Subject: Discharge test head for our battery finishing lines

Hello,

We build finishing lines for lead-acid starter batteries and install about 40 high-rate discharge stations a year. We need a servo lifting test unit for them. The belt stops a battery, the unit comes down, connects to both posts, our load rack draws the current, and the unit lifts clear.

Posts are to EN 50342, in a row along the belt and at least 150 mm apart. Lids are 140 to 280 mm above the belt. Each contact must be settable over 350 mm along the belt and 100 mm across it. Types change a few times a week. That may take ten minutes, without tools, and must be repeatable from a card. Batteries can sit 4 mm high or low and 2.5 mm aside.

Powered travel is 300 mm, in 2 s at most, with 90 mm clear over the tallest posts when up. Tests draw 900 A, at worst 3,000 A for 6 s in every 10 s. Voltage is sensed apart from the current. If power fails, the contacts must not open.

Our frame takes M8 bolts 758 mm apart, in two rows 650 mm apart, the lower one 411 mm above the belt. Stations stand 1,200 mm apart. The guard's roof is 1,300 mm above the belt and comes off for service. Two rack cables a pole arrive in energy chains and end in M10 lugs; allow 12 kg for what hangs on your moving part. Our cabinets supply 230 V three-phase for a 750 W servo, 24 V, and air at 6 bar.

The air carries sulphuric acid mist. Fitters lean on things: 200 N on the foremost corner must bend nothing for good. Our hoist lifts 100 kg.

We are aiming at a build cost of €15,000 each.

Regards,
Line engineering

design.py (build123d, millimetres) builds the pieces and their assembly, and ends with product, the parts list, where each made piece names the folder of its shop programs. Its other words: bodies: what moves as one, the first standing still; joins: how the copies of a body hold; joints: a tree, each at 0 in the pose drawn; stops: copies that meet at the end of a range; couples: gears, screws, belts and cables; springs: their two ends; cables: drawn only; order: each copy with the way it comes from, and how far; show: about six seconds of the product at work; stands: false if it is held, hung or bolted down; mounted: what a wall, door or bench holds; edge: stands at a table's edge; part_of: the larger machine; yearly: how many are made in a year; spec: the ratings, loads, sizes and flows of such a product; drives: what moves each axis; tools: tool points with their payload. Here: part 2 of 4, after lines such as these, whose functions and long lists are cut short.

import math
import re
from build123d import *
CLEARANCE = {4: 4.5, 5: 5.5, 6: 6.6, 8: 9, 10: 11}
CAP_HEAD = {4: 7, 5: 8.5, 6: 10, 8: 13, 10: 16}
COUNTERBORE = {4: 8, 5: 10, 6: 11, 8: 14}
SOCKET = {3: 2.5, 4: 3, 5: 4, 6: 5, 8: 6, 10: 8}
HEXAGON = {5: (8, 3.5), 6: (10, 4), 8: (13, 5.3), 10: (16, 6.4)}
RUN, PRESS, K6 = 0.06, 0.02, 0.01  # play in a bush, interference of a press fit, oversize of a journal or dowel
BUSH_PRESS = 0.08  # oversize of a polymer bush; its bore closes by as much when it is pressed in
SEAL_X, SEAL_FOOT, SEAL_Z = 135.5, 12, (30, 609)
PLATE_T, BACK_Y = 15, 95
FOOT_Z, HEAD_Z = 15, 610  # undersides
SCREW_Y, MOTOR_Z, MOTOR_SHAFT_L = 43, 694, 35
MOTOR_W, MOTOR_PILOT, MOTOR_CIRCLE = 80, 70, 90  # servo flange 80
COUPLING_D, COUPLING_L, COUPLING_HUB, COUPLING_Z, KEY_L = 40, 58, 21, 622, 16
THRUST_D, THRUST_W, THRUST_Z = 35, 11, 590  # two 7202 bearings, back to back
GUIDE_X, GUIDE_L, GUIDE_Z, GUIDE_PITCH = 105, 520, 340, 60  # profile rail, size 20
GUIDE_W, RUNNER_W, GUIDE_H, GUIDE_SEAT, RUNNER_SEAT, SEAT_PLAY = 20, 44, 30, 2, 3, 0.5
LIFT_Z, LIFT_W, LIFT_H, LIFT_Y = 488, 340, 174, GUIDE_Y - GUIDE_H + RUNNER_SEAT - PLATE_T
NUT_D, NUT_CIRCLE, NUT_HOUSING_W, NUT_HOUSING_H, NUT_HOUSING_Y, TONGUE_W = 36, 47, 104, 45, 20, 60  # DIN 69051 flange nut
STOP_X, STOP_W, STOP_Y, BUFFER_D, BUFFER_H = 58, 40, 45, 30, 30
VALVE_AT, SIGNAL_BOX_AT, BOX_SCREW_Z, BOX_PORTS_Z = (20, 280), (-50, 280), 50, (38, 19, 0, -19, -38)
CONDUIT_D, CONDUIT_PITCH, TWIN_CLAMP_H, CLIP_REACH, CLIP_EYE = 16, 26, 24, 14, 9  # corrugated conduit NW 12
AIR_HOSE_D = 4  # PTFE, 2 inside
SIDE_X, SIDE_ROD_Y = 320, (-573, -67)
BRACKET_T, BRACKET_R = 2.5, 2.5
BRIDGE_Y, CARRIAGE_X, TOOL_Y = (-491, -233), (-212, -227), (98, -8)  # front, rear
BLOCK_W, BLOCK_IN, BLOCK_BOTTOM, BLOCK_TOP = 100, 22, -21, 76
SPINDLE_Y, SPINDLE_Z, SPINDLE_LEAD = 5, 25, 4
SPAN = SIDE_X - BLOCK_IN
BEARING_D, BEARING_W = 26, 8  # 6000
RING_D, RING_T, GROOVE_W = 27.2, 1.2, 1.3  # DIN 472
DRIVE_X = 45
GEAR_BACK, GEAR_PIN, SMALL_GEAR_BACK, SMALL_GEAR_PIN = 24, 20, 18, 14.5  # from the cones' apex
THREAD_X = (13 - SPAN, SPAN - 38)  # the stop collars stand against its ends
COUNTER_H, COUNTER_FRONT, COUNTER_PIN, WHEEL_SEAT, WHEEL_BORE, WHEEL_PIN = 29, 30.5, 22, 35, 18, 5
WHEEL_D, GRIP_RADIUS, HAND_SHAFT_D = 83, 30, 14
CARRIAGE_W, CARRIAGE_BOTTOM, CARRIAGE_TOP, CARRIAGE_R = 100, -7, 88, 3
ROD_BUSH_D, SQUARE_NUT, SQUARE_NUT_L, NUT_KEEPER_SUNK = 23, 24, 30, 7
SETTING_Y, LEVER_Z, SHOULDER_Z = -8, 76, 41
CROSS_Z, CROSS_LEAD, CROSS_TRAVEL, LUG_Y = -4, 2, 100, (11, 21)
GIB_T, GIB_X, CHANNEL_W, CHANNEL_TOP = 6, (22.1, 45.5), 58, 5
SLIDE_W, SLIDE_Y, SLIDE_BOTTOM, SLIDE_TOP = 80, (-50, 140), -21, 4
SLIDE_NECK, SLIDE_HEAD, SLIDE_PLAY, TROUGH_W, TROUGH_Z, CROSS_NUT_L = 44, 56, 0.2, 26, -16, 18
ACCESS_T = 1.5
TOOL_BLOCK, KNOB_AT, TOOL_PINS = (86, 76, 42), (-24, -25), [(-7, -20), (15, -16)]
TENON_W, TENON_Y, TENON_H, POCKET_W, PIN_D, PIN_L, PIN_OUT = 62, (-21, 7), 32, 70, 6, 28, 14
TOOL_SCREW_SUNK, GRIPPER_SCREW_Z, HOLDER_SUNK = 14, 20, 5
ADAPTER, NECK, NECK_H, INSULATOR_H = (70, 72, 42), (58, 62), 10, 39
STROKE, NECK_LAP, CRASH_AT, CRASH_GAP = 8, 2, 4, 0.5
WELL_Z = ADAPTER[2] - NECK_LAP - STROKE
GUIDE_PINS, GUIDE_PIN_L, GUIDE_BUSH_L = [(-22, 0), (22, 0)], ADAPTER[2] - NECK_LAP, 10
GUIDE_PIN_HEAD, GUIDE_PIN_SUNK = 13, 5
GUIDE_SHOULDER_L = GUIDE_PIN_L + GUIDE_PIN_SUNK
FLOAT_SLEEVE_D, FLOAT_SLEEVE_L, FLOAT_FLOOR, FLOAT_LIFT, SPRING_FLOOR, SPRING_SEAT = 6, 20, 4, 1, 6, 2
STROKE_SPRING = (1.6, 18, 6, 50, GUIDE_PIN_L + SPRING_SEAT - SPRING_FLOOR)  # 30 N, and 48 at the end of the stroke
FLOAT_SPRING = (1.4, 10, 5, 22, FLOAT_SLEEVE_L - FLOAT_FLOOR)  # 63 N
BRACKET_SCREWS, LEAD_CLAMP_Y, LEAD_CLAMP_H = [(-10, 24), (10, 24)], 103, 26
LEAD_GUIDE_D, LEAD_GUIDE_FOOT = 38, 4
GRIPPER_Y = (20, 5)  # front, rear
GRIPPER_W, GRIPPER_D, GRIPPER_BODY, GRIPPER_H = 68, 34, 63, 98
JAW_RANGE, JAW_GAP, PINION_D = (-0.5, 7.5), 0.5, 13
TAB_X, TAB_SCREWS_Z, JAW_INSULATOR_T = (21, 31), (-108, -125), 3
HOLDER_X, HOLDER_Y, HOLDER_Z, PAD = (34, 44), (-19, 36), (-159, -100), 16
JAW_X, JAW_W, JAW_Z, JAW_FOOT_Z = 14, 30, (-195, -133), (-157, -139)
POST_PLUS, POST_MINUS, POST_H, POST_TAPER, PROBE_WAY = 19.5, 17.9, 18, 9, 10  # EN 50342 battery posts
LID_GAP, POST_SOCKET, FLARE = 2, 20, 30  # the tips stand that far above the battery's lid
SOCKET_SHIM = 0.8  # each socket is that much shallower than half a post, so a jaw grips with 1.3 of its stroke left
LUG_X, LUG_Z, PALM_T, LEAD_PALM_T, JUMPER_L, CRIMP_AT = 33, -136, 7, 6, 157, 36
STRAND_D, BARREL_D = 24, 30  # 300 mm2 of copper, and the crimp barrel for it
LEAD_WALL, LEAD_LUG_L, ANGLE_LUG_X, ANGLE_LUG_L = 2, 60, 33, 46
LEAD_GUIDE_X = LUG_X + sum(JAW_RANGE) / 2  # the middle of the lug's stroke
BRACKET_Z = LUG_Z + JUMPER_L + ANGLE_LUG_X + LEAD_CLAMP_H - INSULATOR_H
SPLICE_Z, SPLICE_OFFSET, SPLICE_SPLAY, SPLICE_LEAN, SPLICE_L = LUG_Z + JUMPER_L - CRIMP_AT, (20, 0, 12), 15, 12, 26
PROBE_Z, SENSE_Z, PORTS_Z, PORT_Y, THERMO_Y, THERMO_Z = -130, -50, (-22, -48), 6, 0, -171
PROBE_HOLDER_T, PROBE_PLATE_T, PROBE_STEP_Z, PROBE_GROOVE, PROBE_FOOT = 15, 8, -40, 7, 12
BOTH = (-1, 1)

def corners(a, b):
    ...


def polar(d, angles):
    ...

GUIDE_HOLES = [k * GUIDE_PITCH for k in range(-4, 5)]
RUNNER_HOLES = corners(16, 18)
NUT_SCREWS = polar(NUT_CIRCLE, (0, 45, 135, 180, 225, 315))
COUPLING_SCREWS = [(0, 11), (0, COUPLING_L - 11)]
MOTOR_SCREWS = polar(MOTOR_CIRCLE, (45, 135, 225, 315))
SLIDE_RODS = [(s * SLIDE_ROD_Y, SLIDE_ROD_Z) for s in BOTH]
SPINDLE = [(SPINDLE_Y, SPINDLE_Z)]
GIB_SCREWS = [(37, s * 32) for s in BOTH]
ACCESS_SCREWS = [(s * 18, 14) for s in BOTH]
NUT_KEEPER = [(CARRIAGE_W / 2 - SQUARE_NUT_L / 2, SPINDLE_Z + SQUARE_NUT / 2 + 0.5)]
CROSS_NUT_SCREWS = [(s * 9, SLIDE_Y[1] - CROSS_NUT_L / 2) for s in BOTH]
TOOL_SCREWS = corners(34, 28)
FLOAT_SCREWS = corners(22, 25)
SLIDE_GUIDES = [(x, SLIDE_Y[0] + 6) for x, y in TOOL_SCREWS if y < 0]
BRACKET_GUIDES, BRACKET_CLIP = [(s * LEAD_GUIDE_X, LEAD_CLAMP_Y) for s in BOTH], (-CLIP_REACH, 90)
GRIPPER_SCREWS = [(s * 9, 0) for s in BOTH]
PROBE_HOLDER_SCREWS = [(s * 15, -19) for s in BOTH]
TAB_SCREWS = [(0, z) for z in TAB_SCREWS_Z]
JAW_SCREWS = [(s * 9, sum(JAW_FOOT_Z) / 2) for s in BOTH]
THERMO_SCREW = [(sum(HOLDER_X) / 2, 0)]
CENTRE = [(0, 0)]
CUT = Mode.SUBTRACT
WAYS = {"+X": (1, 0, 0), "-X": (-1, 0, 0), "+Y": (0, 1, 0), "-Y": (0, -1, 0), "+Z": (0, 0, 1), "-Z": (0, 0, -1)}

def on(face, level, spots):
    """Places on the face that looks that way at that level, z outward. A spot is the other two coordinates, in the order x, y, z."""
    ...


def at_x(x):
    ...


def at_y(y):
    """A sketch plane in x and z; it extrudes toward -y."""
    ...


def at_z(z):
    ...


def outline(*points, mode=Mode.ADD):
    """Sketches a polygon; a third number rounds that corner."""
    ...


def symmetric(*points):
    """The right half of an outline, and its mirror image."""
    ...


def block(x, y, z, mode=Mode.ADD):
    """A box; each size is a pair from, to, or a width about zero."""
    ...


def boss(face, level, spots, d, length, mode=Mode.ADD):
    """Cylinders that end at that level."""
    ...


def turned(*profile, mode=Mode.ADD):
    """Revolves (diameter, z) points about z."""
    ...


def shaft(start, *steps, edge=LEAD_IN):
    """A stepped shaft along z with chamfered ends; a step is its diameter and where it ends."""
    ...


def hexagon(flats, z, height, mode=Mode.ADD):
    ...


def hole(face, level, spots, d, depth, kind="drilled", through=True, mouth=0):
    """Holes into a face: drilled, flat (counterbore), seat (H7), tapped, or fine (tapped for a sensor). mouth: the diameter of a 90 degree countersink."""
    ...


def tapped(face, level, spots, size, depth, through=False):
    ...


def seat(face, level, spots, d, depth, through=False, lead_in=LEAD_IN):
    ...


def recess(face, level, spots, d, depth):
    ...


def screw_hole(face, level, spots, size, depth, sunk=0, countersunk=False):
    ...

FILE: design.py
def make_carriage():
    half, gibs, shaft_at = CARRIAGE_W / 2, CARRIAGE_BOTTOM + GIB_T, [(0, SETTING_Y)]
    with BuildPart() as carriage:
        with BuildSketch(at_z(CARRIAGE_BOTTOM)):
            RectangleRounded(CARRIAGE_W, CARRIAGE_W, CARRIAGE_R + 1)
        extrude(amount=CARRIAGE_TOP - CARRIAGE_BOTTOM)
        fillet(carriage.edges().group_by(Axis.Z)[-1], CARRIAGE_R)
        block(2 * GIB_X[1] + 0.2, CARRIAGE_W, (CARRIAGE_BOTTOM, gibs), CUT)
        block(CHANNEL_W, CARRIAGE_W, (gibs, CHANNEL_TOP), CUT)
        block(20, LUG_Y, (CROSS_Z - 9, CHANNEL_TOP))  # bears the cross spindle
        with BuildSketch(at_x(half)):
            with Locations(*SPINDLE):
                RectangleRounded(SQUARE_NUT, SQUARE_NUT, 4.5)
        extrude(amount=-SQUARE_NUT_L, mode=CUT)
        seat("+X", half, SLIDE_RODS, ROD_BUSH_D, CARRIAGE_W, through=True)
        hole("-X", -half, SPINDLE, 18, CARRIAGE_W - SQUARE_NUT_L)
        beyond = SPINDLE_Y - SQUARE_NUT / 2 - 1  # a screw lies across a groove in the nut
        recess("+Y", half, NUT_KEEPER, COUNTERBORE[6], NUT_KEEPER_SUNK)
        recess("+Y", half - NUT_KEEPER_SUNK, NUT_KEEPER, CLEARANCE[6], half - NUT_KEEPER_SUNK - beyond)
        tapped("+Y", beyond, NUT_KEEPER, 6, 11)
        seat("+Z", CARRIAGE_TOP, shaft_at, 16, CARRIAGE_TOP - SHOULDER_Z)
        seat("+Z", SHOULDER_Z, shaft_at, 10, SHOULDER_Z - CROSS_Z - SMALL_GEAR_BACK, through=True, lead_in=0)
        recess("-Z", CHANNEL_TOP, shaft_at, 25, CROSS_Z + SMALL_GEAR_BACK + 1.2 - CHANNEL_TOP)
        hole("+Z", CARRIAGE_TOP, [(0, SETTING_Y - COUNTER_PIN)], 6, 6, through=False)
        hole("-Y", -half, [(0, LEVER_Z)], CLEARANCE[5], 20, through=False)
        tapped("-Y", 20 - half, [(0, LEVER_Z)], 5, 15, through=True)
        hole("-Y", -half, [(0, CROSS_Z + SMALL_GEAR_PIN)], 4, 33)  # way in for the gear's pin
        tapped("-Y", -half, ACCESS_SCREWS, 4, 8)
        seat("+Y", LUG_Y[1], [(0, CROSS_Z)], 10, LUG_Y[1] - LUG_Y[0], through=True, lead_in=0)
        tapped("-Z", gibs, [(s * x, y) for s in BOTH for x, y in GIB_SCREWS], 5, 11.5)
    return carriage.part


def make_gib():
    with BuildPart() as gib:
        block(GIB_X, CARRIAGE_W, (0, GIB_T))
        screw_hole("-Z", 0, GIB_SCREWS, 5, GIB_T, countersunk=True)
    return gib.part


def make_cross_slide():
    shoulder, under = CARRIAGE_BOTTOM - SLIDE_PLAY, CARRIAGE_BOTTOM + GIB_T
    with BuildPart() as slide:
        with BuildSketch(at_y(SLIDE_Y[1])):
            outline(*symmetric((SLIDE_W / 2, SLIDE_BOTTOM), (SLIDE_W / 2, shoulder), (SLIDE_NECK / 2, shoulder), (SLIDE_NECK / 2, under), (SLIDE_HEAD / 2, under),
                               (SLIDE_HEAD / 2, SLIDE_TOP), (TROUGH_W / 2, SLIDE_TOP), (TROUGH_W / 2, TROUGH_Z)))
        extrude(amount=SLIDE_Y[1] - SLIDE_Y[0])
        tapped("-Z", SLIDE_BOTTOM, [(x, at + y) for at in TOOL_Y for x, y in TOOL_SCREWS], 6, shoulder - SLIDE_BOTTOM, through=True)
        tapped("-Z", SLIDE_BOTTOM, SLIDE_GUIDES, 5, shoulder - SLIDE_BOTTOM, through=True)
        screw_hole("-Z", SLIDE_BOTTOM, CROSS_NUT_SCREWS, 4, TROUGH_Z - SLIDE_BOTTOM, countersunk=True)
    return slide.part


def make_access_plate():
    with BuildPart() as plate:
        with BuildSketch(at_y(0)):
            with Locations((0, 13)):
                RectangleRounded(50, 14, 2)
        extrude(amount=ACCESS_T)
        screw_hole("-Y", -ACCESS_T, ACCESS_SCREWS, 4, ACCESS_T)
    return plate.part


def make_drive_shaft():
    with BuildPart() as drive:
        shaft(SPINDLE_Z + 12, (10 + K6, BLOCK_TOP), (HAND_SHAFT_D - 0.03, BLOCK_TOP + WHEEL_SEAT + WHEEL_BORE))
        hole("+X", 5 + K6 / 2, [(0, SPINDLE_Z + GEAR_PIN)], 3, 10 + K6)
        hole("+X", HAND_SHAFT_D / 2, [(0, BLOCK_TOP + WHEEL_SEAT + WHEEL_PIN)], 4, HAND_SHAFT_D)
    return drive.part


def make_setting_shaft():
    with BuildPart() as setting:
        shaft(CROSS_Z + 7, (7.97, SHOULDER_Z + 1), (HAND_SHAFT_D - 0.03, CARRIAGE_TOP + WHEEL_SEAT + WHEEL_BORE))
        hole("+Y", 4, [(0, CROSS_Z + SMALL_GEAR_PIN)], 3, 8)
        hole("+X", HAND_SHAFT_D / 2, [(0, CARRIAGE_TOP + WHEEL_SEAT + WHEEL_PIN)], 4, HAND_SHAFT_D)
    return setting.part


# ================================================================ clamps
def make_tool_block():
    width, depth, height = TOOL_BLOCK
    front, rear = TENON_Y[0], TENON_Y[1] + PIN_OUT + 1
    with BuildPart() as tool:
        with BuildSketch():
            RectangleRounded(width, depth, 2)
        extrude(amount=-height)
        with BuildSketch(at_z(-height)):  # the tenon goes up into this pocket, then forward onto its pins
            with Locations((0, (front + rear) / 2)):
                RectangleRounded(POCKET_W, rear - front, 6.5)
        extrude(amount=TENON_H + 1, mode=CUT)
        screw_hole("-Z", -height, TOOL_SCREWS, 6, height, sunk=TOOL_SCREW_SUNK)
        screw_hole("-Y", -depth / 2, [KNOB_AT], 8, depth / 2 + front)
        seat("-Y", -depth / 2, TOOL_PINS, PIN_D + RUN / 2, depth / 2 + front, through=True)  # a slip fit for m6 dowels
    return tool.part


def make_clamp_head():
    """It hangs in the tool block on two pins, which fit one way only and carry it when the knob is out. The knob draws its tenon against the pocket's wall."""
    shoulder, under = -TOOL_BLOCK[2] - 0.1, -TOOL_BLOCK[2] - NECK_H - NECK_LAP
    with BuildPart() as head:
        with BuildSketch(at_z(under)):
            RectangleRounded(*NECK, 7)
        extrude(amount=shoulder - under)
        with BuildSketch(at_z(shoulder)):
            with Locations((0, sum(TENON_Y) / 2)):
                RectangleRounded(TENON_W, TENON_Y[1] - TENON_Y[0], 3)
        extrude(amount=TENON_H)
        chamfer(head.edges().group_by(Axis.Z)[-1], 1)
        tapped("-Y", TENON_Y[0], [KNOB_AT], 8, 20)
        seat("-Y", TENON_Y[0], TOOL_PINS, PIN_D, TENON_Y[1] - TENON_Y[0], through=True)
        seat("-Z", under, GUIDE_PINS, 8, GUIDE_PIN_SUNK)  # locates the shoulders of the ISO 7379 screws
        tapped("-Z", under + GUIDE_PIN_SUNK, GUIDE_PINS, 6, 13)
        recess("-Z", under, CENTRE, STROKE_SPRING[1] + 1, SPRING_SEAT)
        hole("-Z", under, FLOAT_SCREWS, 7.4, shoulder - under)  # way in for the screws under it
    return head.part


def barrel(height):
    """The section that adapter and insulating block share, with a groove in each side."""
    with BuildSketch() as plan:
        RectangleRounded(*ADAPTER[:2], 7)
        with Locations(*((s * (ADAPTER[0] / 2 + 5.5), 12) for s in BOTH)):
            Circle(8.5, mode=CUT)
    extrude(plan.sketch, height)


def make_adapter():
    """It slides up on two pins against a spring. Four more springs draw the insulating block flat against its underside:
    that holds the clamp plumb up to 7 N m, and lets it rock to a post that stands 3 aside."""
    with BuildPart() as adapter:
        barrel(ADAPTER[2])
        with BuildSketch(at_z(WELL_Z)):  # the head's neck dips into it
            RectangleRounded(NECK[0] + 2, NECK[1] + 2, 7)
        extrude(amount=ADAPTER[2] - WELL_Z, mode=CUT)
        seat("-Z", 0, GUIDE_PINS, 10, WELL_Z, through=True, lead_in=0.3)
        recess("+Z", WELL_Z, CENTRE, STROKE_SPRING[1] + 1, WELL_Z - SPRING_FLOOR)
        ledge = FLOAT_SLEEVE_L - FLOAT_LIFT
        recess("+Z", WELL_Z, FLOAT_SCREWS, 13, WELL_Z - ledge)
        recess("+Z", ledge, FLOAT_SCREWS, FLOAT_SPRING[1] + 0.5, ledge - FLOAT_FLOOR)
        hole("+Z", FLOAT_FLOOR, FLOAT_SCREWS, FLOAT_SLEEVE_D + 0.3, FLOAT_FLOOR)
        tapped("+Y", ADAPTER[1] / 2, BRACKET_SCREWS, 4, 11)
    return adapter.part


def make_lead_bracket():
    """Takes the weight of the rear clamp's leads to its adapter."""
    t, face, end = BRACKET_T, ADAPTER[1] / 2, LEAD_CLAMP_Y + 9
    with BuildPart() as bracket:
        with BuildSketch(at_x(0)):
            outline((face, 10), (face + t, 10), (face + t, BRACKET_Z, BRACKET_R), (end, BRACKET_Z), (end, BRACKET_Z + t), (face, BRACKET_Z + t, BRACKET_R + t))
        extrude(amount=28, both=True)
        with BuildSketch(at_z(BRACKET_Z)):
            outline(*symmetric((28, end - 40), (LEAD_GUIDE_X + 10, end - 20, 3), (LEAD_GUIDE_X + 10, end, 3)))
        extrude(amount=t)
        screw_hole("+Y", face + t, BRACKET_SCREWS, 4, t)
        screw_hole("-Z", BRACKET_Z, BRACKET_GUIDES, 5, t)
        screw_hole("-Z", BRACKET_Z, [BRACKET_CLIP], 4, t)
    return bracket.part


def make_spring(wire, outside, coils, free, fitted):
    return make_ring(outside - 2 * wire, outside, fitted)


def make_stroke_spring():
    return make_spring(*STROKE_SPRING)


def make_float_spring():
    return make_spring(*FLOAT_SPRING)


def make_insulating_block():
    with BuildPart() as insulator:
        barrel(INSULATOR_H)
        boss("+Z", INSULATOR_H, [(s * LUG_X, 42.5) for s in BOTH], 28, INSULATOR_H, CUT)  # room for the rear lugs' nuts
        tapped("+Z", INSULATOR_H, FLOAT_SCREWS, 4, 11)
        recess("+Z", INSULATOR_H, GUIDE_PINS, 14.5, STROKE + 7)  # room for the guide pins' heads
        hole("-X", -ADAPTER[0] / 2, [(0, INSULATOR_H - CRASH_AT)], 5, 6.5, "fine")  # the crash switch
        screw_hole("+Z", INSULATOR_H, [(x, y) for y in GRIPPER_Y for x, _ in GRIPPER_SCREWS], 5, INSULATOR_H, sunk=INSULATOR_H - GRIPPER_SCREW_Z)
        tapped("-Y", -ADAPTER[1] / 2, [(s * 14, 31) for s in BOTH], 4, 6)  # spare threads
    return insulator.part


def make_probe_holder():
    back = -GRIPPER_D / 2
    with BuildPart() as holder:
        with BuildSketch(at_y(back)):
            outline(*symmetric((12, PROBE_Z), (12, -32, 6.5), (24, -32, 3), (24, -7, 3)))
        extrude(amount=PROBE_PLATE_T)
        block(24, (back - PROBE_HOLDER_T, back), (PROBE_Z, PROBE_STEP_Z))
        block(24, (back, 8), (PROBE_Z, PROBE_Z + PROBE_FOOT))
        tapped("-Z", PROBE_Z, CENTRE, 6, PROBE_FOOT, through=True)
        tapped("-Y", back - PROBE_HOLDER_T, [(0, SENSE_Z)], 8, 9)
        with BuildSketch(at_y(back)):  # way for the probe's lead
            with Locations((0, SENSE_Z - 31)):
                SlotCenterToCenter(62, 9, 90)
        extrude(amount=PROBE_GROOVE, mode=CUT)
        screw_hole("-Y", back - PROBE_PLATE_T, PROBE_HOLDER_SCREWS, 5, PROBE_PLATE_T)
    return holder.part


def make_right_holder():
    inside, outside = HOLDER_X
    with BuildPart() as holder:
        with BuildSketch(at_z(HOLDER_Z[0])):
            outline((inside, HOLDER_Y[0]), (outside, HOLDER_Y[0]), (outside, HOLDER_Y[1]), (PAD, HOLDER_Y[1]), (PAD, PAD), (inside, PAD))
        extrude(amount=HOLDER_Z[1] - HOLDER_Z[0])
        recess("+X", outside, TAB_SCREWS, 13.5, HOLDER_SUNK)
        hole("+X", outside - HOLDER_SUNK, TAB_SCREWS, 7, outside - inside - HOLDER_SUNK)
        screw_hole("+X", outside, JAW_SCREWS, 5, outside - inside, sunk=HOLDER_SUNK)
        tapped("+Y", HOLDER_Y[1], [(LUG_X, LUG_Z)], 10, 13)
        tapped("+Y", HOLDER_Y[1], [(PAD + 5, HOLDER_Z[1] - 5)], 4, 8)  # spare terminal
        tapped("-Z", HOLDER_Z[0], THERMO_SCREW, 4, 7)
        hole("+X", outside, [(-15, -104), (24, -104), (24, -125)], 3, 4, through=False)
    return holder.part


def make_left_holder():
    right = make_right_holder()
    with BuildPart() as holder:
        add(right)
        mirror(about=Plane.YZ, mode=Mode.REPLACE)
    return holder.part


def post_radius(post, depth):
    """Of an EN 50342 post, that far above the jaw's tip."""
    return (post - (LID_GAP + depth) / POST_TAPER) / 2


def make_jaw(post):
    """One half of a clamp for an EN 50342 post. The lips of its socket flare, to draw in a post that stands aside."""
    (tip, top), flare = JAW_Z, math.radians(FLARE)
    with BuildPart() as jaw:
        block((JAW_GAP, JAW_X), JAW_W, JAW_Z)
        block((JAW_X, HOLDER_X[0]), JAW_W, JAW_FOOT_Z)
        for depth in (0, POST_SOCKET):
            r = post_radius(post, depth)
            x, y, lip = r * math.sin(flare), r * math.cos(flare), r / math.cos(flare)
            with BuildSketch(Plane((-SOCKET_SHIM, 0, tip + depth))):
                with BuildLine():
                    ThreePointArc((x, -y), (r, 0), (x, y))
                    Polyline((x, y), (0, lip), (0, -lip), (x, -y))
                make_face()
        loft(ruled=True, mode=CUT)
        block((0, PROBE_WAY / 2), PROBE_WAY, (tip + POST_SOCKET, top), CUT)
        tapped("+X", HOLDER_X[0], JAW_SCREWS, 5, 13)
        recess("+X", JAW_X, [(THERMO_Y, THERMO_Z)], 4, 6)
        recess("+X", JAW_X, [(0, tip + 5)], 3, 1.5)
    return jaw.part


def make_plus_jaw():
    return make_jaw(POST_PLUS)


def make_minus_jaw():
    return make_jaw(POST_MINUS)


def make_jaw_insulator():
    with BuildPart() as insulator:
        with BuildSketch(at_x(0)):
            with Locations((0, sum(TAB_SCREWS_Z) / 2 - 1)):
                RectangleRounded(22, 36, 2)
        extrude(amount=JAW_INSULATOR_T)
        screw_hole("+X", JAW_INSULATOR_T, TAB_SCREWS, 5, JAW_INSULATOR_T)
    return insulator.part


# ================================================================ bought parts
def make_screw(name):
    """A standard screw by its name; the shank points to -z."""
    kind, d, length = screw_sizes(name)
    tip, key = min(0.12 * d, 0.6), SOCKET[d]
    shank = [(0, -length), (d - 2 * tip, -length), (d, tip - length)]
    with BuildPart() as screw:
        if kind == "Cap screw":
            turned(*shank, (d, 0), (CAP_HEAD[d], 0), (CAP_HEAD[d], 0.9 * d), (0.9 * CAP_HEAD[d], d), (0, d))
            hexagon(key, d, -0.55 * d, CUT)
        elif kind in ("Hex bolt", "Mounting bolt"):
            turned(*shank, (d, 0), (0, 0))
            hexagon(HEXAGON[d][0], 0, HEXAGON[d][1])
        elif kind == "Countersunk screw":
            turned(*shank, (d, -0.62 * d), (2.24 * d, 0), (0, 0))
            hexagon(0.8 * key, 0, -0.44 * d, CUT)
        elif kind == "Set screw":
            turned(*shank, (d, 0), (0, 0))
            hexagon(d / 2, 0, -0.39 * length, CUT)
        else:
            rim = {"Button screw": 1.9, "Flange screw": 2.36}[kind] * d
            turned(*shank, (d, 0), (rim, 0), (rim, 0.1 * d), (1.7 * d, 0.22 * d), (1.3 * d, 0.43 * d), (0.8 * d, 0.55 * d), (0, 0.55 * d))
            hexagon(0.75 * key, 0.55 * d, -0.33 * d, CUT)
    return screw.part


def screw_sizes(name):
    kind, d, length = re.fullmatch(r"(.+) M(\d+)x(\d+)", name).groups()
    return kind, int(d), int(length)


def make_nut(d, flats, height):
    with BuildPart() as nut:
        hexagon(flats, 0, height)
        hole("+Z", height, CENTRE, d, height)
    return nut.part


def make_stop_nut(d, flats, height, insert):
    with BuildPart() as nut:
        hexagon(flats, 0, height)
        turned((0, height), (0.94 * flats, height), (0.8 * flats, height + insert), (0, height + insert))
        hole("+Z", height + insert, CENTRE, d, height + insert)
    return nut.part


def make_ring(bore, outside, length, flange=0, flange_t=0):
    """A washer, bearing ring, sleeve or bush from z = 0 up; a flange lies under z = 0."""
    with BuildPart() as ring:
        boss("+Z", length, CENTRE, outside, length)
        if flange:
            boss("+Z", 0, CENTRE, flange, flange_t)
        hole("+Z", length, CENTRE, bore, length + flange_t)
    return ring.part


def make_bush(bore, outside, length, flange=0, flange_t=0):
    """A polymer bush as sold. Pressed into its H7 seat, it has an E10 bore."""
    return make_ring(bore + RUN + BUSH_PRESS, outside + BUSH_PRESS, length, flange, flange_t)


def make_retaining_ring():
    with BuildPart() as ring:
        with BuildSketch():
            Circle(RING_D / 2)
            with Locations((0.6, 0)):
                Circle(11.4, mode=CUT)
            with Locations(*polar(23, (-22, 22))):
                Circle(1.9)
                Circle(1, mode=CUT)
            outline((0, 0), *polar(2 * RING_D, (-14, 14)), mode=CUT)
        extrude(amount=RING_T)
    return ring.part


def make_set_collar(bore, outside, width, screw):
    with BuildPart() as collar:
        turned((bore, -width / 2), (outside, -width / 2, 1), (outside, width / 2, 1), (bore, width / 2))
        hole("+Y", outside / 2, CENTRE, screw, outside / 2)
    return collar.part


def make_pin(d, length, start):
    with BuildPart() as pin:
        shaft(start, (d, start + length), edge=d / 10)
    return pin.part


def key_shape(width, floor, z, height, mode=Mode.ADD):
    """A DIN 6885 A key from z up, on the +x side of its shaft."""
    with BuildSketch(at_x(floor)) as plan:
        with Locations((0, z + KEY_L / 2)):
            SlotOverall(KEY_L, width, 90)
    extrude(plan.sketch, height, mode=mode)


def make_key(width, floor):
    with BuildPart() as key:
        key_shape(width, floor, 0, width)
    return key.part


def guide_section(play=0.0):
    x, y = GUIDE_W / 2 + play, -17.5 - play
    return symmetric((x, 0), (x, -6), (x - 3, -8.5), (x - 3, -11 + play), (x, -13.5 + play), (x, y))


def make_guide_rail():
    with BuildPart() as rail:
        with BuildSketch():
            outline(*guide_section())
        extrude(amount=GUIDE_L / 2, both=True)
        recess("-Y", -17.5, [(0, z) for z in GUIDE_HOLES], 9.5, 8.5)
        hole("-Y", -9, [(0, z) for z in GUIDE_HOLES], 6, 9)
    return rail.part


def make_guide_block():
    with BuildPart() as runner:
        block(RUNNER_W, (-GUIDE_H, -4.6), 50.5)
        block(42, (-29, -4.6), 77.5)  # ball returns and wipers
        with BuildSketch():
            outline(*guide_section(0.03))
        extrude(amount=40, both=True, mode=CUT)
        hole("-Y", -GUIDE_H, RUNNER_HOLES, 5, 8)
    return runner.part


def make_ball_screw():
    with BuildPart() as screw:
        shaft(FOOT_Z + 4, (15 + K6, FOOT_Z + PLATE_T), (19, FOOT_Z + 25), (20, THRUST_Z), (15, COUPLING_Z), (12, COUPLING_Z + COUPLING_HUB))
        key_shape(4, 3.5, COUPLING_Z + 2, 4, CUT)
    return screw.part


def make_ball_nut():
    with BuildPart() as nut:
        with BuildSketch():
            Circle(29)
            Rectangle(58, 44, mode=Mode.INTERSECT)
        extrude(amount=-10)
        boss("+Z", 44, CENTRE, NUT_D - 0.03, 44)
        hole("+Z", 44, CENTRE, 20 + RUN, 54)
        screw_hole("+Z", 0, NUT_SCREWS, 6, 10)
    return nut.part


def make_locknut():
    with BuildPart() as nut:
        turned((15, 0), (21, 0), (25, 2), (25, 8), (15, 8))
        with Locations((0, 0, 4)), PolarLocations(12.5, 4):
            Box(3, 4, 8, mode=CUT)
    return nut.part


def make_servo_motor():
    with BuildPart() as motor:
        with BuildSketch():
            RectangleRounded(MOTOR_W, MOTOR_W, 6)
        extrude(amount=-10)
        with BuildSketch(at_z(-10)):  # stator, and the brake behind it
            Rectangle(MOTOR_W, MOTOR_W)
            with Locations(*corners(MOTOR_W / 2, MOTOR_W / 2)):
                RectangleRounded(33, 33, 8, mode=CUT)
        extrude(amount=-118)
        turned((0, -128), (72, -128), (72, -150, 5), (0, -150))  # encoder cap
        boss("+Z", 3, CENTRE, MOTOR_PILOT, 3)
        block((30, 54), (-20, 0), (-109, -91))  # power and brake outlet
        block((30, 50), (-18, -2), (-148, -134))  # encoder outlet
        hole("+Z", 3, CENTRE, 19 + RUN, 123)
        screw_hole("+Z", 0, MOTOR_SCREWS, 6, 10)
    return motor.part


def make_servo_shaft():
    with BuildPart() as rotor:
        shaft(-120, (19, MOTOR_SHAFT_L))
        key_shape(6, 6, MOTOR_SHAFT_L - KEY_L - 2, 6, CUT)
    return rotor.part


def make_coupling():
    """Two keyed hubs and a spider. Their claws still hold each other if the spider fails; they aren't drawn."""
    upper = COUPLING_L - COUPLING_HUB
    with BuildPart() as coupling:
        turned((12, 0), (COUPLING_D, 0, 1), (COUPLING_D, COUPLING_L, 1), (19, COUPLING_L), (19, COUPLING_HUB), (12, COUPLING_HUB))
        block((0, 7.8), 4, (0, COUPLING_HUB), CUT)
        block((0, 12.3), 6, (upper, COUPLING_L), CUT)
        hole("+X", COUPLING_D / 2, COUPLING_SCREWS, 5, COUPLING_D / 2)
    return coupling.part


def make_buffer():
    with BuildPart() as buffer:
        turned((0, -20), (8, -20), (8, 0), (BUFFER_D, 0), (BUFFER_D, BUFFER_H, 2), (0, BUFFER_H))
    return buffer.part


def make_limit_switch():
    with BuildPart() as switch:
        shaft(-65, (10, -50), (12, 0))
    return switch.part


def make_slot_seal():
    """A lip that reaches to the lift plate's back and shields its rail. The slot outside it faces away from the batteries; it stays open to mist."""
    tip = LIFT_Y + PLATE_T - BACK_Y
    with BuildPart() as seal:
        with BuildSketch(at_z(SEAL_Z[0])):
            outline(*symmetric((SEAL_FOOT / 2, 0), (SEAL_FOOT / 2, -2), (1.5, -2, 1), (0.5, tip)))
        extrude(amount=SEAL_Z[1] - SEAL_Z[0])
    return seal.part


def make_weld_stud():
    with BuildPart() as stud:
        shaft(0, (6.5, 0.8), (5, 10), edge=0.2)
    return stud.part


def make_ring_terminal():
    with BuildPart() as terminal:
        boss("+Z", 1, CENTRE, 10, 1)
        block((0, 18), 4, (0, 1))
        boss("+X", 18, [(0, 3)], 5.5, 9)
        hole("+X", 18, [(0, 3)], 3.6, 9)
        hole("+Z", 1, CENTRE, 5.3, 1)
    return terminal.part


def make_twin_clamp():
    with BuildPart() as clamp:
        block(2 * CONDUIT_PITCH - 2, 16, (0, TWIN_CLAMP_H))
        hole("+Y", 8, [(s * CONDUIT_PITCH / 2, TWIN_CLAMP_H / 2) for s in BOTH], CONDUIT_D, 16)
        screw_hole("+Z", TWIN_CLAMP_H, CENTRE, 4, TWIN_CLAMP_H)
    return clamp.part


def make_lead_guide():
    """A lead lies loose in it, with 10 of room to follow a stroke of 8."""
    with BuildPart() as guide:
        boss("+Y", 8, [(0, LEAD_CLAMP_H)], LEAD_GUIDE_D + 5, 16)
        block(20, 16, (0, LEAD_CLAMP_H))
        hole("+Y", 8, [(0, LEAD_CLAMP_H)], LEAD_GUIDE_D, 16)
        screw_hole("+Z", 2 * LEAD_CLAMP_H, CENTRE, 5, 2 * LEAD_CLAMP_H, sunk=2 * LEAD_CLAMP_H - LEAD_GUIDE_FOOT)
    return guide.part


def make_cable_clip():
    eye = [(CLIP_REACH, CLIP_EYE)]
    with BuildPart() as clip:
        boss("+Y", 5, eye, CONDUIT_D + 2, 10)
        block((-5, CLIP_REACH - 2), 10, (0, 2))
        hole("+Y", 5, eye, CONDUIT_D, 10)
        screw_hole("+Z", 2, CENTRE, 4, 2)
    return clip.part


def make_guide_pin():
    """An ISO 7379 shoulder screw, head down."""
    with BuildPart() as pin:
        shaft(-5.5, (GUIDE_PIN_HEAD, 0), (7.98, GUIDE_SHOULDER_L), (6, GUIDE_SHOULDER_L + 11))
        hexagon(4, -5.5, 3.3, CUT)
    return pin.part


def make_bumper():
    with BuildPart() as bumper:
        turned((0, -10), (5, -10), (5, 0), (15, 0), (15, 6, 2), (0, 6))
    return bumper.part


def make_socket(thread, flats, barrel_d, height):
    with BuildPart() as socket:
        shaft(-PLATE_T, (thread, 0), (barrel_d, height))
        hexagon(flats, 0, 4)
        recess("+Z", height, CENTRE, barrel_d - 4, 9)
        block(2, (barrel_d / 2 - 3.5, barrel_d / 2 - 1), (height - 9, height - 1))  # the plug's key
    return socket.part


def make_twin_valve():
    with BuildPart() as valve:
        block(50, (0, 20), 112)
        for x in (-12, 12):
            block((x - 9, x + 9), (20, 42), (-40, 36))
            boss("+Y", 54, [(x, z) for z in (4, 24)], 12, 12)
        boss("-Z", -68, [(s * 12, 10) for s in BOTH], 14, 12)  # air supply, and the socket for the coils' cable
        screw_hole("+Y", 20, [(0, s * BOX_SCREW_Z) for s in BOTH], 5, 20)
    return valve.part


def make_signal_box():
    with BuildPart() as box:
        with BuildSketch(at_y(20)):
            RectangleRounded(50, 112, 6)
        extrude(amount=20)
        boss("+Y", 42, [(x, z) for x in (-12, 12) for z in BOX_PORTS_Z], 14, 22)  # M12 plugs
        boss("-Z", -70, [(0, 10)], 18, 14)  # socket for the trunk cable
        screw_hole("+Y", 20, [(0, s * BOX_SCREW_Z) for s in BOTH], 5, 20)
    return box.part


def make_spindle():  # the rolled thread is drawn plain
    with BuildPart() as spindle:
        shaft(-SPAN - BEARING_W, (10 + K6, -SPAN), (12, THREAD_X[0]), (16, THREAD_X[1]), (12, SPAN), (10, SIDE_X + DRIVE_X - 12))
        hole("+X", 5, [(0, SIDE_X + DRIVE_X - GEAR_PIN)], 3, 10)
    return spindle.part


def make_spindle_nut():
    with BuildPart() as nut:
        with BuildSketch():
            RectangleRounded(SQUARE_NUT - 0.2, SQUARE_NUT - 0.2, 4.5)
        extrude(amount=-SQUARE_NUT_L)
        hole("+Z", 0, CENTRE, 16 + RUN, SQUARE_NUT_L)
        hole("+X", SQUARE_NUT / 2, [(NUT_KEEPER[0][1] - SPINDLE_Z, -SQUARE_NUT_L / 2)], 6.2, SQUARE_NUT)
    return nut.part


def make_cross_spindle():
    with BuildPart() as spindle:
        shaft(SETTING_Y + 7, (7.97, LUG_Y[1] + 1.2), (12, SLIDE_Y[1]))
        hole("+Y", 4, [(0, SETTING_Y + SMALL_GEAR_PIN)], 3, 8)
        hole("+Z", SLIDE_Y[1], CENTRE, 5, 11)
    return spindle.part


def make_cross_nut():
    with BuildPart() as nut:
        block(TROUGH_W - 0.2, (SLIDE_Y[1] - CROSS_NUT_L, SLIDE_Y[1]), (TROUGH_Z, SLIDE_TOP))
        hole("+Y", SLIDE_Y[1], [(0, CROSS_Z)], 12 + RUN, CROSS_NUT_L)
        hole("-Z", TROUGH_Z, CROSS_NUT_SCREWS, 4, 14)
    return nut.part


def make_mitre_gear(module, teeth, face, bore, hub, back, pin_at, pin):
    """A straight mitre gear, its apex at the origin and its hub toward +z."""
    r, c = module * teeth / 2, math.sqrt(0.5)
    inner = 1 - face * c / r
    tip, root = module, -1.25 * module

    def flank(height):
        """Half the tooth's thickness on the back cone, with backlash."""
        cone, pressure = r / c, math.radians(20)
        angle = math.acos(min(1, cone * math.cos(pressure) / (cone + height)))
        return (cone + height) * ((math.pi / 4 - 0.04) * module / cone + math.tan(pressure) - pressure - math.tan(angle) + angle)

    def section(k):
        left, right = ([Vector(r + h * c, s * flank(h), r - h * c) * k for h in (root - 0.2, 0, tip)] for s in BOTH)
        return Wire([Edge.make_three_point_arc(*left), Edge.make_line(left[2], right[2]), Edge.make_three_point_arc(*right[::-1]), Edge.make_line(right[0], left[0])])

    tooth = Solid.make_loft([section(1), section(inner)], ruled=True)
    heel_d, heel_z = 2 * (r + root * c), r - root * c
    with BuildPart() as gear:
        turned((bore, heel_z * inner), (heel_d * inner - 0.4, heel_z * inner - 0.2), (heel_d + 0.4, heel_z + 0.2), (heel_d + 0.4, heel_z + 0.6), (hub, heel_z + 0.6),
               (hub, back - 1), (bore + 4, back - 1), (bore + 4, back), (bore, back))
        with PolarLocations(0, teeth, start_angle=90 / teeth):
            add(tooth)
        hole("+X", hub / 2, [(0, pin_at)], pin, hub)
    return gear.part


def counter_plan(z, height):
    with BuildSketch(at_z(z)) as plan:
        outline((16.5, -COUNTER_FRONT, 2), (16.5, 16.5, 14), (-16.5, 16.5, 14), (-16.5, -COUNTER_FRONT, 2))
        Circle(10 + RUN / 2, mode=CUT)
    extrude(plan.sketch, height)


def counter_window(mode=Mode.ADD):
    with BuildSketch(Plane((0, 2 - COUNTER_FRONT, COUNTER_H - 6.5), (1, 0, 0), (0, -13, 4))) as window:
        Rectangle(23, 7)
    extrude(window.sketch, -1.5, mode=mode)


def make_counter():
    with BuildPart() as counter:
        counter_plan(4, COUNTER_H - 4)
        with BuildSketch(at_x(0)):
            outline((-COUNTER_FRONT, COUNTER_H - 13), (4 - COUNTER_FRONT, COUNTER_H), (-COUNTER_FRONT, COUNTER_H))
        extrude(amount=17, both=True, mode=CUT)
        counter_window(CUT)
    return counter.part


def make_counter_base():
    with BuildPart() as base:
        counter_plan(0, 4)
        boss("+Z", 0, [(0, -COUNTER_PIN)], 5.9, 5)  # keeps the case from turning
    return base.part


def make_counter_window():
    with BuildPart() as window:
        counter_window()
    return window.part


def make_counter_sleeve():
    with BuildPart() as sleeve:
        turned((HAND_SHAFT_D, 0.5), (20, 0.5), (20, COUNTER_H + 0.05), (23, COUNTER_H + 0.05), (23, WHEEL_SEAT), (HAND_SHAFT_D, WHEEL_SEAT))
        hole("+Y", 11.5, [(0, WHEEL_SEAT - 3)], 3, 11.5)
    return sleeve.part


def make_handwheel():
    with BuildPart() as grip:
        turned((0, 22), (14, 22), (14, 52), (16.5, 55), (16.5, 87, 7), (0, 87))
    with BuildPart() as wheel:
        turned((HAND_SHAFT_D, 0), (25, 0), (42, 13, 8), (WHEEL_D, 20, 5), (WHEEL_D, 35, 4), (WHEEL_D - 14, 35, 2), (WHEEL_D - 20, 25, 4), (30, 21), (0, 21), (0, WHEEL_BORE), (HAND_SHAFT_D, WHEEL_BORE))
        with Locations((0, GRIP_RADIUS)):
            add(grip.part)
        hole("+X", 20, [(0, WHEEL_PIN)], 4, 40)
    return wheel.part


def make_lever(thread, stud, reach):
    """A clamping lever; the tip of its stud is the origin."""
    with BuildPart() as lever:
        turned((0, 0), (thread - 1, 0), (thread, 0.5), (thread, stud), (11, stud), (13, stud + 6), (13, stud + 24, 2), (6, stud + 24), (6, stud + 22), (0, stud + 22))
        with BuildSketch(at_x(3)):
            with Locations((0, stud + 16)):
                RectangleRounded(10, 11, 2)
        with BuildSketch(at_x(reach)):
            with Locations((0, stud + 25)):
                RectangleRounded(8, 5, 2)
        loft()
    return lever.part


def make_knob():
    with BuildPart() as knob:
        turned((0, -35), (7, -35), (8, -34.5), (8, 0), (14, 0), (14, 4), (21, 4, 1), (21, 14, 2), (0, 14))
    return knob.part


def make_gripper():
    with BuildPart() as gripper:
        with BuildSketch():
            RectangleRounded(GRIPPER_W, GRIPPER_D, 3)
            with Locations(*((s * (GRIPPER_W / 2 - 1.5), -6) for s in BOTH)):  # slots for the switch
                Circle(2, mode=CUT)
        extrude(amount=-GRIPPER_BODY)
        hole("+Z", 0, GRIPPER_SCREWS, 5, 12)
        hole("-Y", -GRIPPER_D / 2, PROBE_HOLDER_SCREWS, 5, 10)
        hole("+X", GRIPPER_W / 2, [(PORT_Y, z) for z in PORTS_Z], 5, 6)
    return gripper.part


def slider_section(play=0.0):
    return symmetric((7 + play, -GRIPPER_H), (7 + play, -88 - play), (10 + play, -88 - play), (10 + play, -76 + play))


def make_gripper_guide():
    with BuildPart() as guide:
        with BuildSketch(at_z(-GRIPPER_H)):
            RectangleRounded(GRIPPER_W, GRIPPER_D, 3)
        extrude(amount=GRIPPER_H - GRIPPER_BODY)
        with BuildSketch(at_x(0)):
            outline(*slider_section(0.03))
        extrude(amount=GRIPPER_W / 2, both=True, mode=CUT)
        for s in BOTH:  # these windows end the stroke
            block((s * (8 + JAW_RANGE[0]), s * (16 + JAW_RANGE[1])), 8.2, (-76, -70), CUT)
        recess("-Z", -76, CENTRE, PINION_D + RUN, 11.1)
    return guide.part


def make_gripper_finger():
    with BuildPart() as finger:
        with BuildSketch(at_x(0.7)):
            outline(*slider_section())
        extrude(amount=GRIPPER_W / 2 - 0.7)
        block((8, 16), 8, (-76, -71))
        block(TAB_X, 14, (TAB_SCREWS_Z[1] - 7, -GRIPPER_H))
        hole("+X", TAB_X[1], TAB_SCREWS, 5, TAB_X[1] - TAB_X[0])
    return finger.part


def make_air_fitting():
    """An elbow, M5 to 4 mm tube; the thread points to -z and the tube leaves along -x."""
    with BuildPart() as fitting:
        shaft(-4, (5, 0), (10, 21))
        hexagon(10, 0, 5)
        boss("-X", -32, [(0, 16)], 9, 32)
        boss("-X", -36, [(0, 16)], 13, 9)
        recess("-X", -36, [(0, 16)], AIR_HOSE_D, 14)
        hole("-X", -22, [(0, 16)], 2.5, 23)
        hole("-Z", -4, CENTRE, 2, 20)
    return fitting.part

def make_probe():
    with BuildPart() as probe:
        shaft(-44, (8, 0), (6, PROBE_FOOT))
        boss("-Z", -55, [(0, s * 2) for s in BOTH], 2, 11)  # sprung pins; a post of the nominal height presses them in 6 of their 10
    return probe.part


def make_sense_socket():
    with BuildPart() as socket:
        boss("+Z", 0, CENTRE, 8, 7)
        boss("+Z", 10, [(s * 4, 0) for s in BOTH], 10, 10)
        recess("+Z", 10, [(s * 4, 0) for s in BOTH], 3, 8)
    return socket.part


def make_sense_plug():
    with BuildPart() as plug:
        with BuildSketch():
            RectangleRounded(13, 9, 4)
        with BuildSketch(at_z(44)):
            RectangleRounded(11, 20, 5)
        loft()
        boss("+Z", 0, [(s * 4, 0) for s in BOTH], 3, 7)
    return plug.part


def make_angled_plug():
    with BuildPart() as plug:
        with BuildSketch():
            SlotOverall(18, 10)
        extrude(amount=7)
        boss("+Z", 0, [(s * 4, 0) for s in BOTH], 3, 7)
    return plug.part


def make_temperature_probe():
    """An angled probe for the jaw's temperature, with a flag that is screwed under the holder."""
    with BuildPart() as probe:
        boss("+X", JAW_X, [(THERMO_Y, THERMO_Z)], 3.9, 6)
        boss("+X", JAW_X + 14, [(THERMO_Y, THERMO_Z)], 9, 14)
        boss("+Y", 36, [(JAW_X + 10, THERMO_Z)], 6, 36)
        block((JAW_X + 9, JAW_X + 11), (6, 15), (THERMO_Z, HOLDER_Z[0]))
        block((JAW_X + 9, HOLDER_X[1]), (-6, 15), (HOLDER_Z[0] - 2, HOLDER_Z[0]))
        screw_hole("+Z", HOLDER_Z[0], THERMO_SCREW, 4, 2)
    return probe.part


def make_lug(palm=38, thick=PALM_T, outside=BARREL_D, bore=STRAND_D, length=64):
    """A tubular cable lug for M10; the palm lies on z = 0 and the barrel points along +x."""
    with BuildPart() as lug:
        with BuildSketch():
            outline((21, -palm / 2), (21, palm / 2), (-16, palm / 2, 11), (-16, -palm / 2, 11))
        extrude(amount=thick)
        with BuildSketch(at_x(21)):
            with Locations((0, thick / 2)):
                RectangleRounded(palm, thick, 1)
        with BuildSketch(at_x(CRIMP_AT - 3)):
            with Locations((0, outside / 2)):
                RectangleRounded(outside - 1, outside - 1, outside / 2 - 1)
        loft()
        boss("+X", length, [(0, outside / 2)], outside, length + 3 - CRIMP_AT)
        recess("+X", length, [(0, outside / 2)], bore, length - CRIMP_AT)
        hole("+Z", thick, CENTRE, 10.5, thick)
    return lug.part


def make_angle_lug():
    """The same for a lead, bent so that the barrel points along +z."""
    t, inside = LEAD_PALM_T, ANGLE_LUG_X - 13
    with BuildPart() as lug:
        with BuildSketch(at_y(0)):
            outline((-16, 0), (inside + t, 0, t + 2), (inside + t, t + 3), (inside, t + 3), (inside, t, 2), (-16, t))
        extrude(amount=19, both=True)
        fillet(lug.edges().filter_by(Axis.Z).group_by(Axis.X)[0], 11)
        with BuildSketch(at_z(t + 3)):
            with Locations((inside + t / 2, 0)):
                RectangleRounded(t, 38, 1)
        with BuildSketch(at_z(19)):
            with Locations((ANGLE_LUG_X, 0)):
                RectangleRounded(BARREL_D - 1, BARREL_D - 1, BARREL_D / 2 - 1)
        loft()
        boss("+Z", ANGLE_LUG_L, [(ANGLE_LUG_X, 0)], BARREL_D, ANGLE_LUG_L - 19)
        recess("+Z", ANGLE_LUG_L, [(ANGLE_LUG_X, 0)], STRAND_D, LEAD_LUG_L - CRIMP_AT)
        hole("+Z", t, CENTRE, 10.5, t)
    return lug.part


SPLICE_MOUTH = Pos(*SPLICE_OFFSET) * Rot(0, SPLICE_LEAN, 0)


def make_splice():  # in place of a lug, whose palm would stand inside the insulating block
    """Joins a front jumper to its lead, and is cranked to pass the insulating block. Its mouth leans toward the lead's guide."""
    with BuildPart() as splice:
        with BuildSketch(at_z(1)):
            Circle(BARREL_D / 2)
        with BuildSketch(Plane(SPLICE_MOUTH)) as neck:
            Circle(BARREL_D / 2)
        loft()
        extrude(neck.sketch, SPLICE_L)
        boss("+Z", 1, CENTRE, BARREL_D, 29)
        recess("-Z", -28, CENTRE, STRAND_D, 28)
        with Locations(SPLICE_MOUTH):
            recess("+Z", SPLICE_L, CENTRE, STRAND_D, SPLICE_L - 2)
    return splice.part


def make_conductor():
    with BuildPart() as conductor:
        boss("+X", JUMPER_L - CRIMP_AT, [(0, BARREL_D / 2)], STRAND_D, JUMPER_L - 2 * CRIMP_AT)
    return conductor.part


# ================================================================ fitting: where each copy sits, what carries it, and its turn
PLACES, BODIES, JOINS, JOINTS, COUPLES, STOPS, SPRINGS, DRIVES, TOOLS, CABLES, ORDER = {}, {"column": []}, [], [], [], [], [], [], [], [], []
HERE = Location()


class Site:
    """A frame of coordinates on a body, and the list of assembly steps that is being written."""

    def __init__(self, frame, body, steps):
        self.frame, self.body, self.steps = frame, body, steps

    def moved(self, place=HERE, body=None):
        return Site(self.frame * place, body or self.body, self.steps)

    def point(self, *xyz):
        return [round(v, 4) for v in (self.frame * Pos(*xyz)).position]

    def way(self, way):
        way = Vector(WAYS.get(way, way)).normalized()
        return [round(v, 4) for v in (self.frame * Pos(way)).position - self.frame.position]

    def put(self, piece, places=HERE, way=None, travel=40):
        """Fits copies of a piece from that side, and gives their names. Without a way they go in with the step before."""
        names = []
        for place in places if isinstance(places, list) else [places]:
            PLACES.setdefault(piece, []).append(self.frame * place)
            names.append(f"{piece}-{len(PLACES[piece])}")
        BODIES.setdefault(self.body, []).extend(names)
        if way or not self.steps:
            self.steps.append({"put": []} | ({"from": self.way(way), "travel": travel} if way else {}))
        self.steps[-1]["put"] += names
        return names if isinstance(places, list) else names[0]

    def screws(self, name, face, level, spots, washer=0):
        _, d, length = screw_sizes(name)
        if washer:
            self.put(f"Washer M{d}", on(face, level, spots), face, 10)
        return self.put(name, on(face, level + washer * sum(WAYS[face]), spots), face, length + 3)

    def aside(self, name, way, travel, first=None):
        """A group that is built on the bench and then fitted as one. first: the way and travel by which it leaves its place, if that is another."""
        steps, move = [], {"from": self.way(way), "travel": travel}
        if first:
            move = {"path": [[length * v for v in self.way(toward)] for toward, length in (first, (way, travel))]}
        self.steps += [{"group": name, "steps": steps}, {"put": [f"@{name}"], **move}]
        return Site(self.frame, self.body, steps)

    def joint(self, name, kind, at, axis, **more):
        """A joint on this body; gives the site of the body that it moves, which has the joint's name."""
        JOINTS.append({"name": name, "type": kind, "on": self.body, "moves": name, "at": self.point(*at), "axis": self.way(axis), **more})
        return self.moved(body=name)

    def via(self, x, y, z, way):
        return [self.body, self.point(x, y, z), self.way(way)]


def join(kind, copies, to):
    JOINS.extend([copy, to, kind] for copy in (copies if isinstance(copies, list) else [copies]))


def stop(joint, at, *between):
    STOPS.append({"joint": joint, "at": at, "between": between})


def couple(follows, drive, *between, **more):
    COUPLES.append({"follows": follows.body, "drive": drive.body, "between": between, **more})


def cable(d, finish, *through):
    CABLES.append({"d": d, "finish": finish, "through": through})


def fit_twin_clamp(site, face, level, spot, sheet=0, length=35):
    """Holds both conduits, on a tapped plate or, with a nut, on a sheet of that thickness."""
    out = sum(WAYS[face])
    site.put("Twin clamp", on(face, level, [spot])[0] * Rot(0, 0, 90 * (face[1] == "X")), face)
    site.screws(f"Cap screw M4x{length}", face, level + out * TWIN_CLAMP_H, [spot])
    if sheet:
        back = "+-"[out > 0] + face[1]
        site.put("Stop nut M4", on(back, level - out * sheet, [spot]), back, 10)


def fit_bearing(name, housing, turning, place, way, travel=20):
    return housing.put(f"{name} outer", place, way, travel), turning.put(f"{name} inner", place)


def fit_jumper(site, place, way, splice=None):
    bench = site.aside(f"jumper {len(PLACES.get('Conductor', [])) + 1}", way, 45)
    jumper = bench.moved(place)
    lug, conductor = jumper.put("Lug"), jumper.put("Conductor", HERE, "+X")
    end = bench.put("Splice", splice, "+Z") if splice else jumper.put("Lug", Pos(JUMPER_L, 0, 0) * Rot(0, 0, 180), "+X")
    join("crimp", [lug, end], conductor)
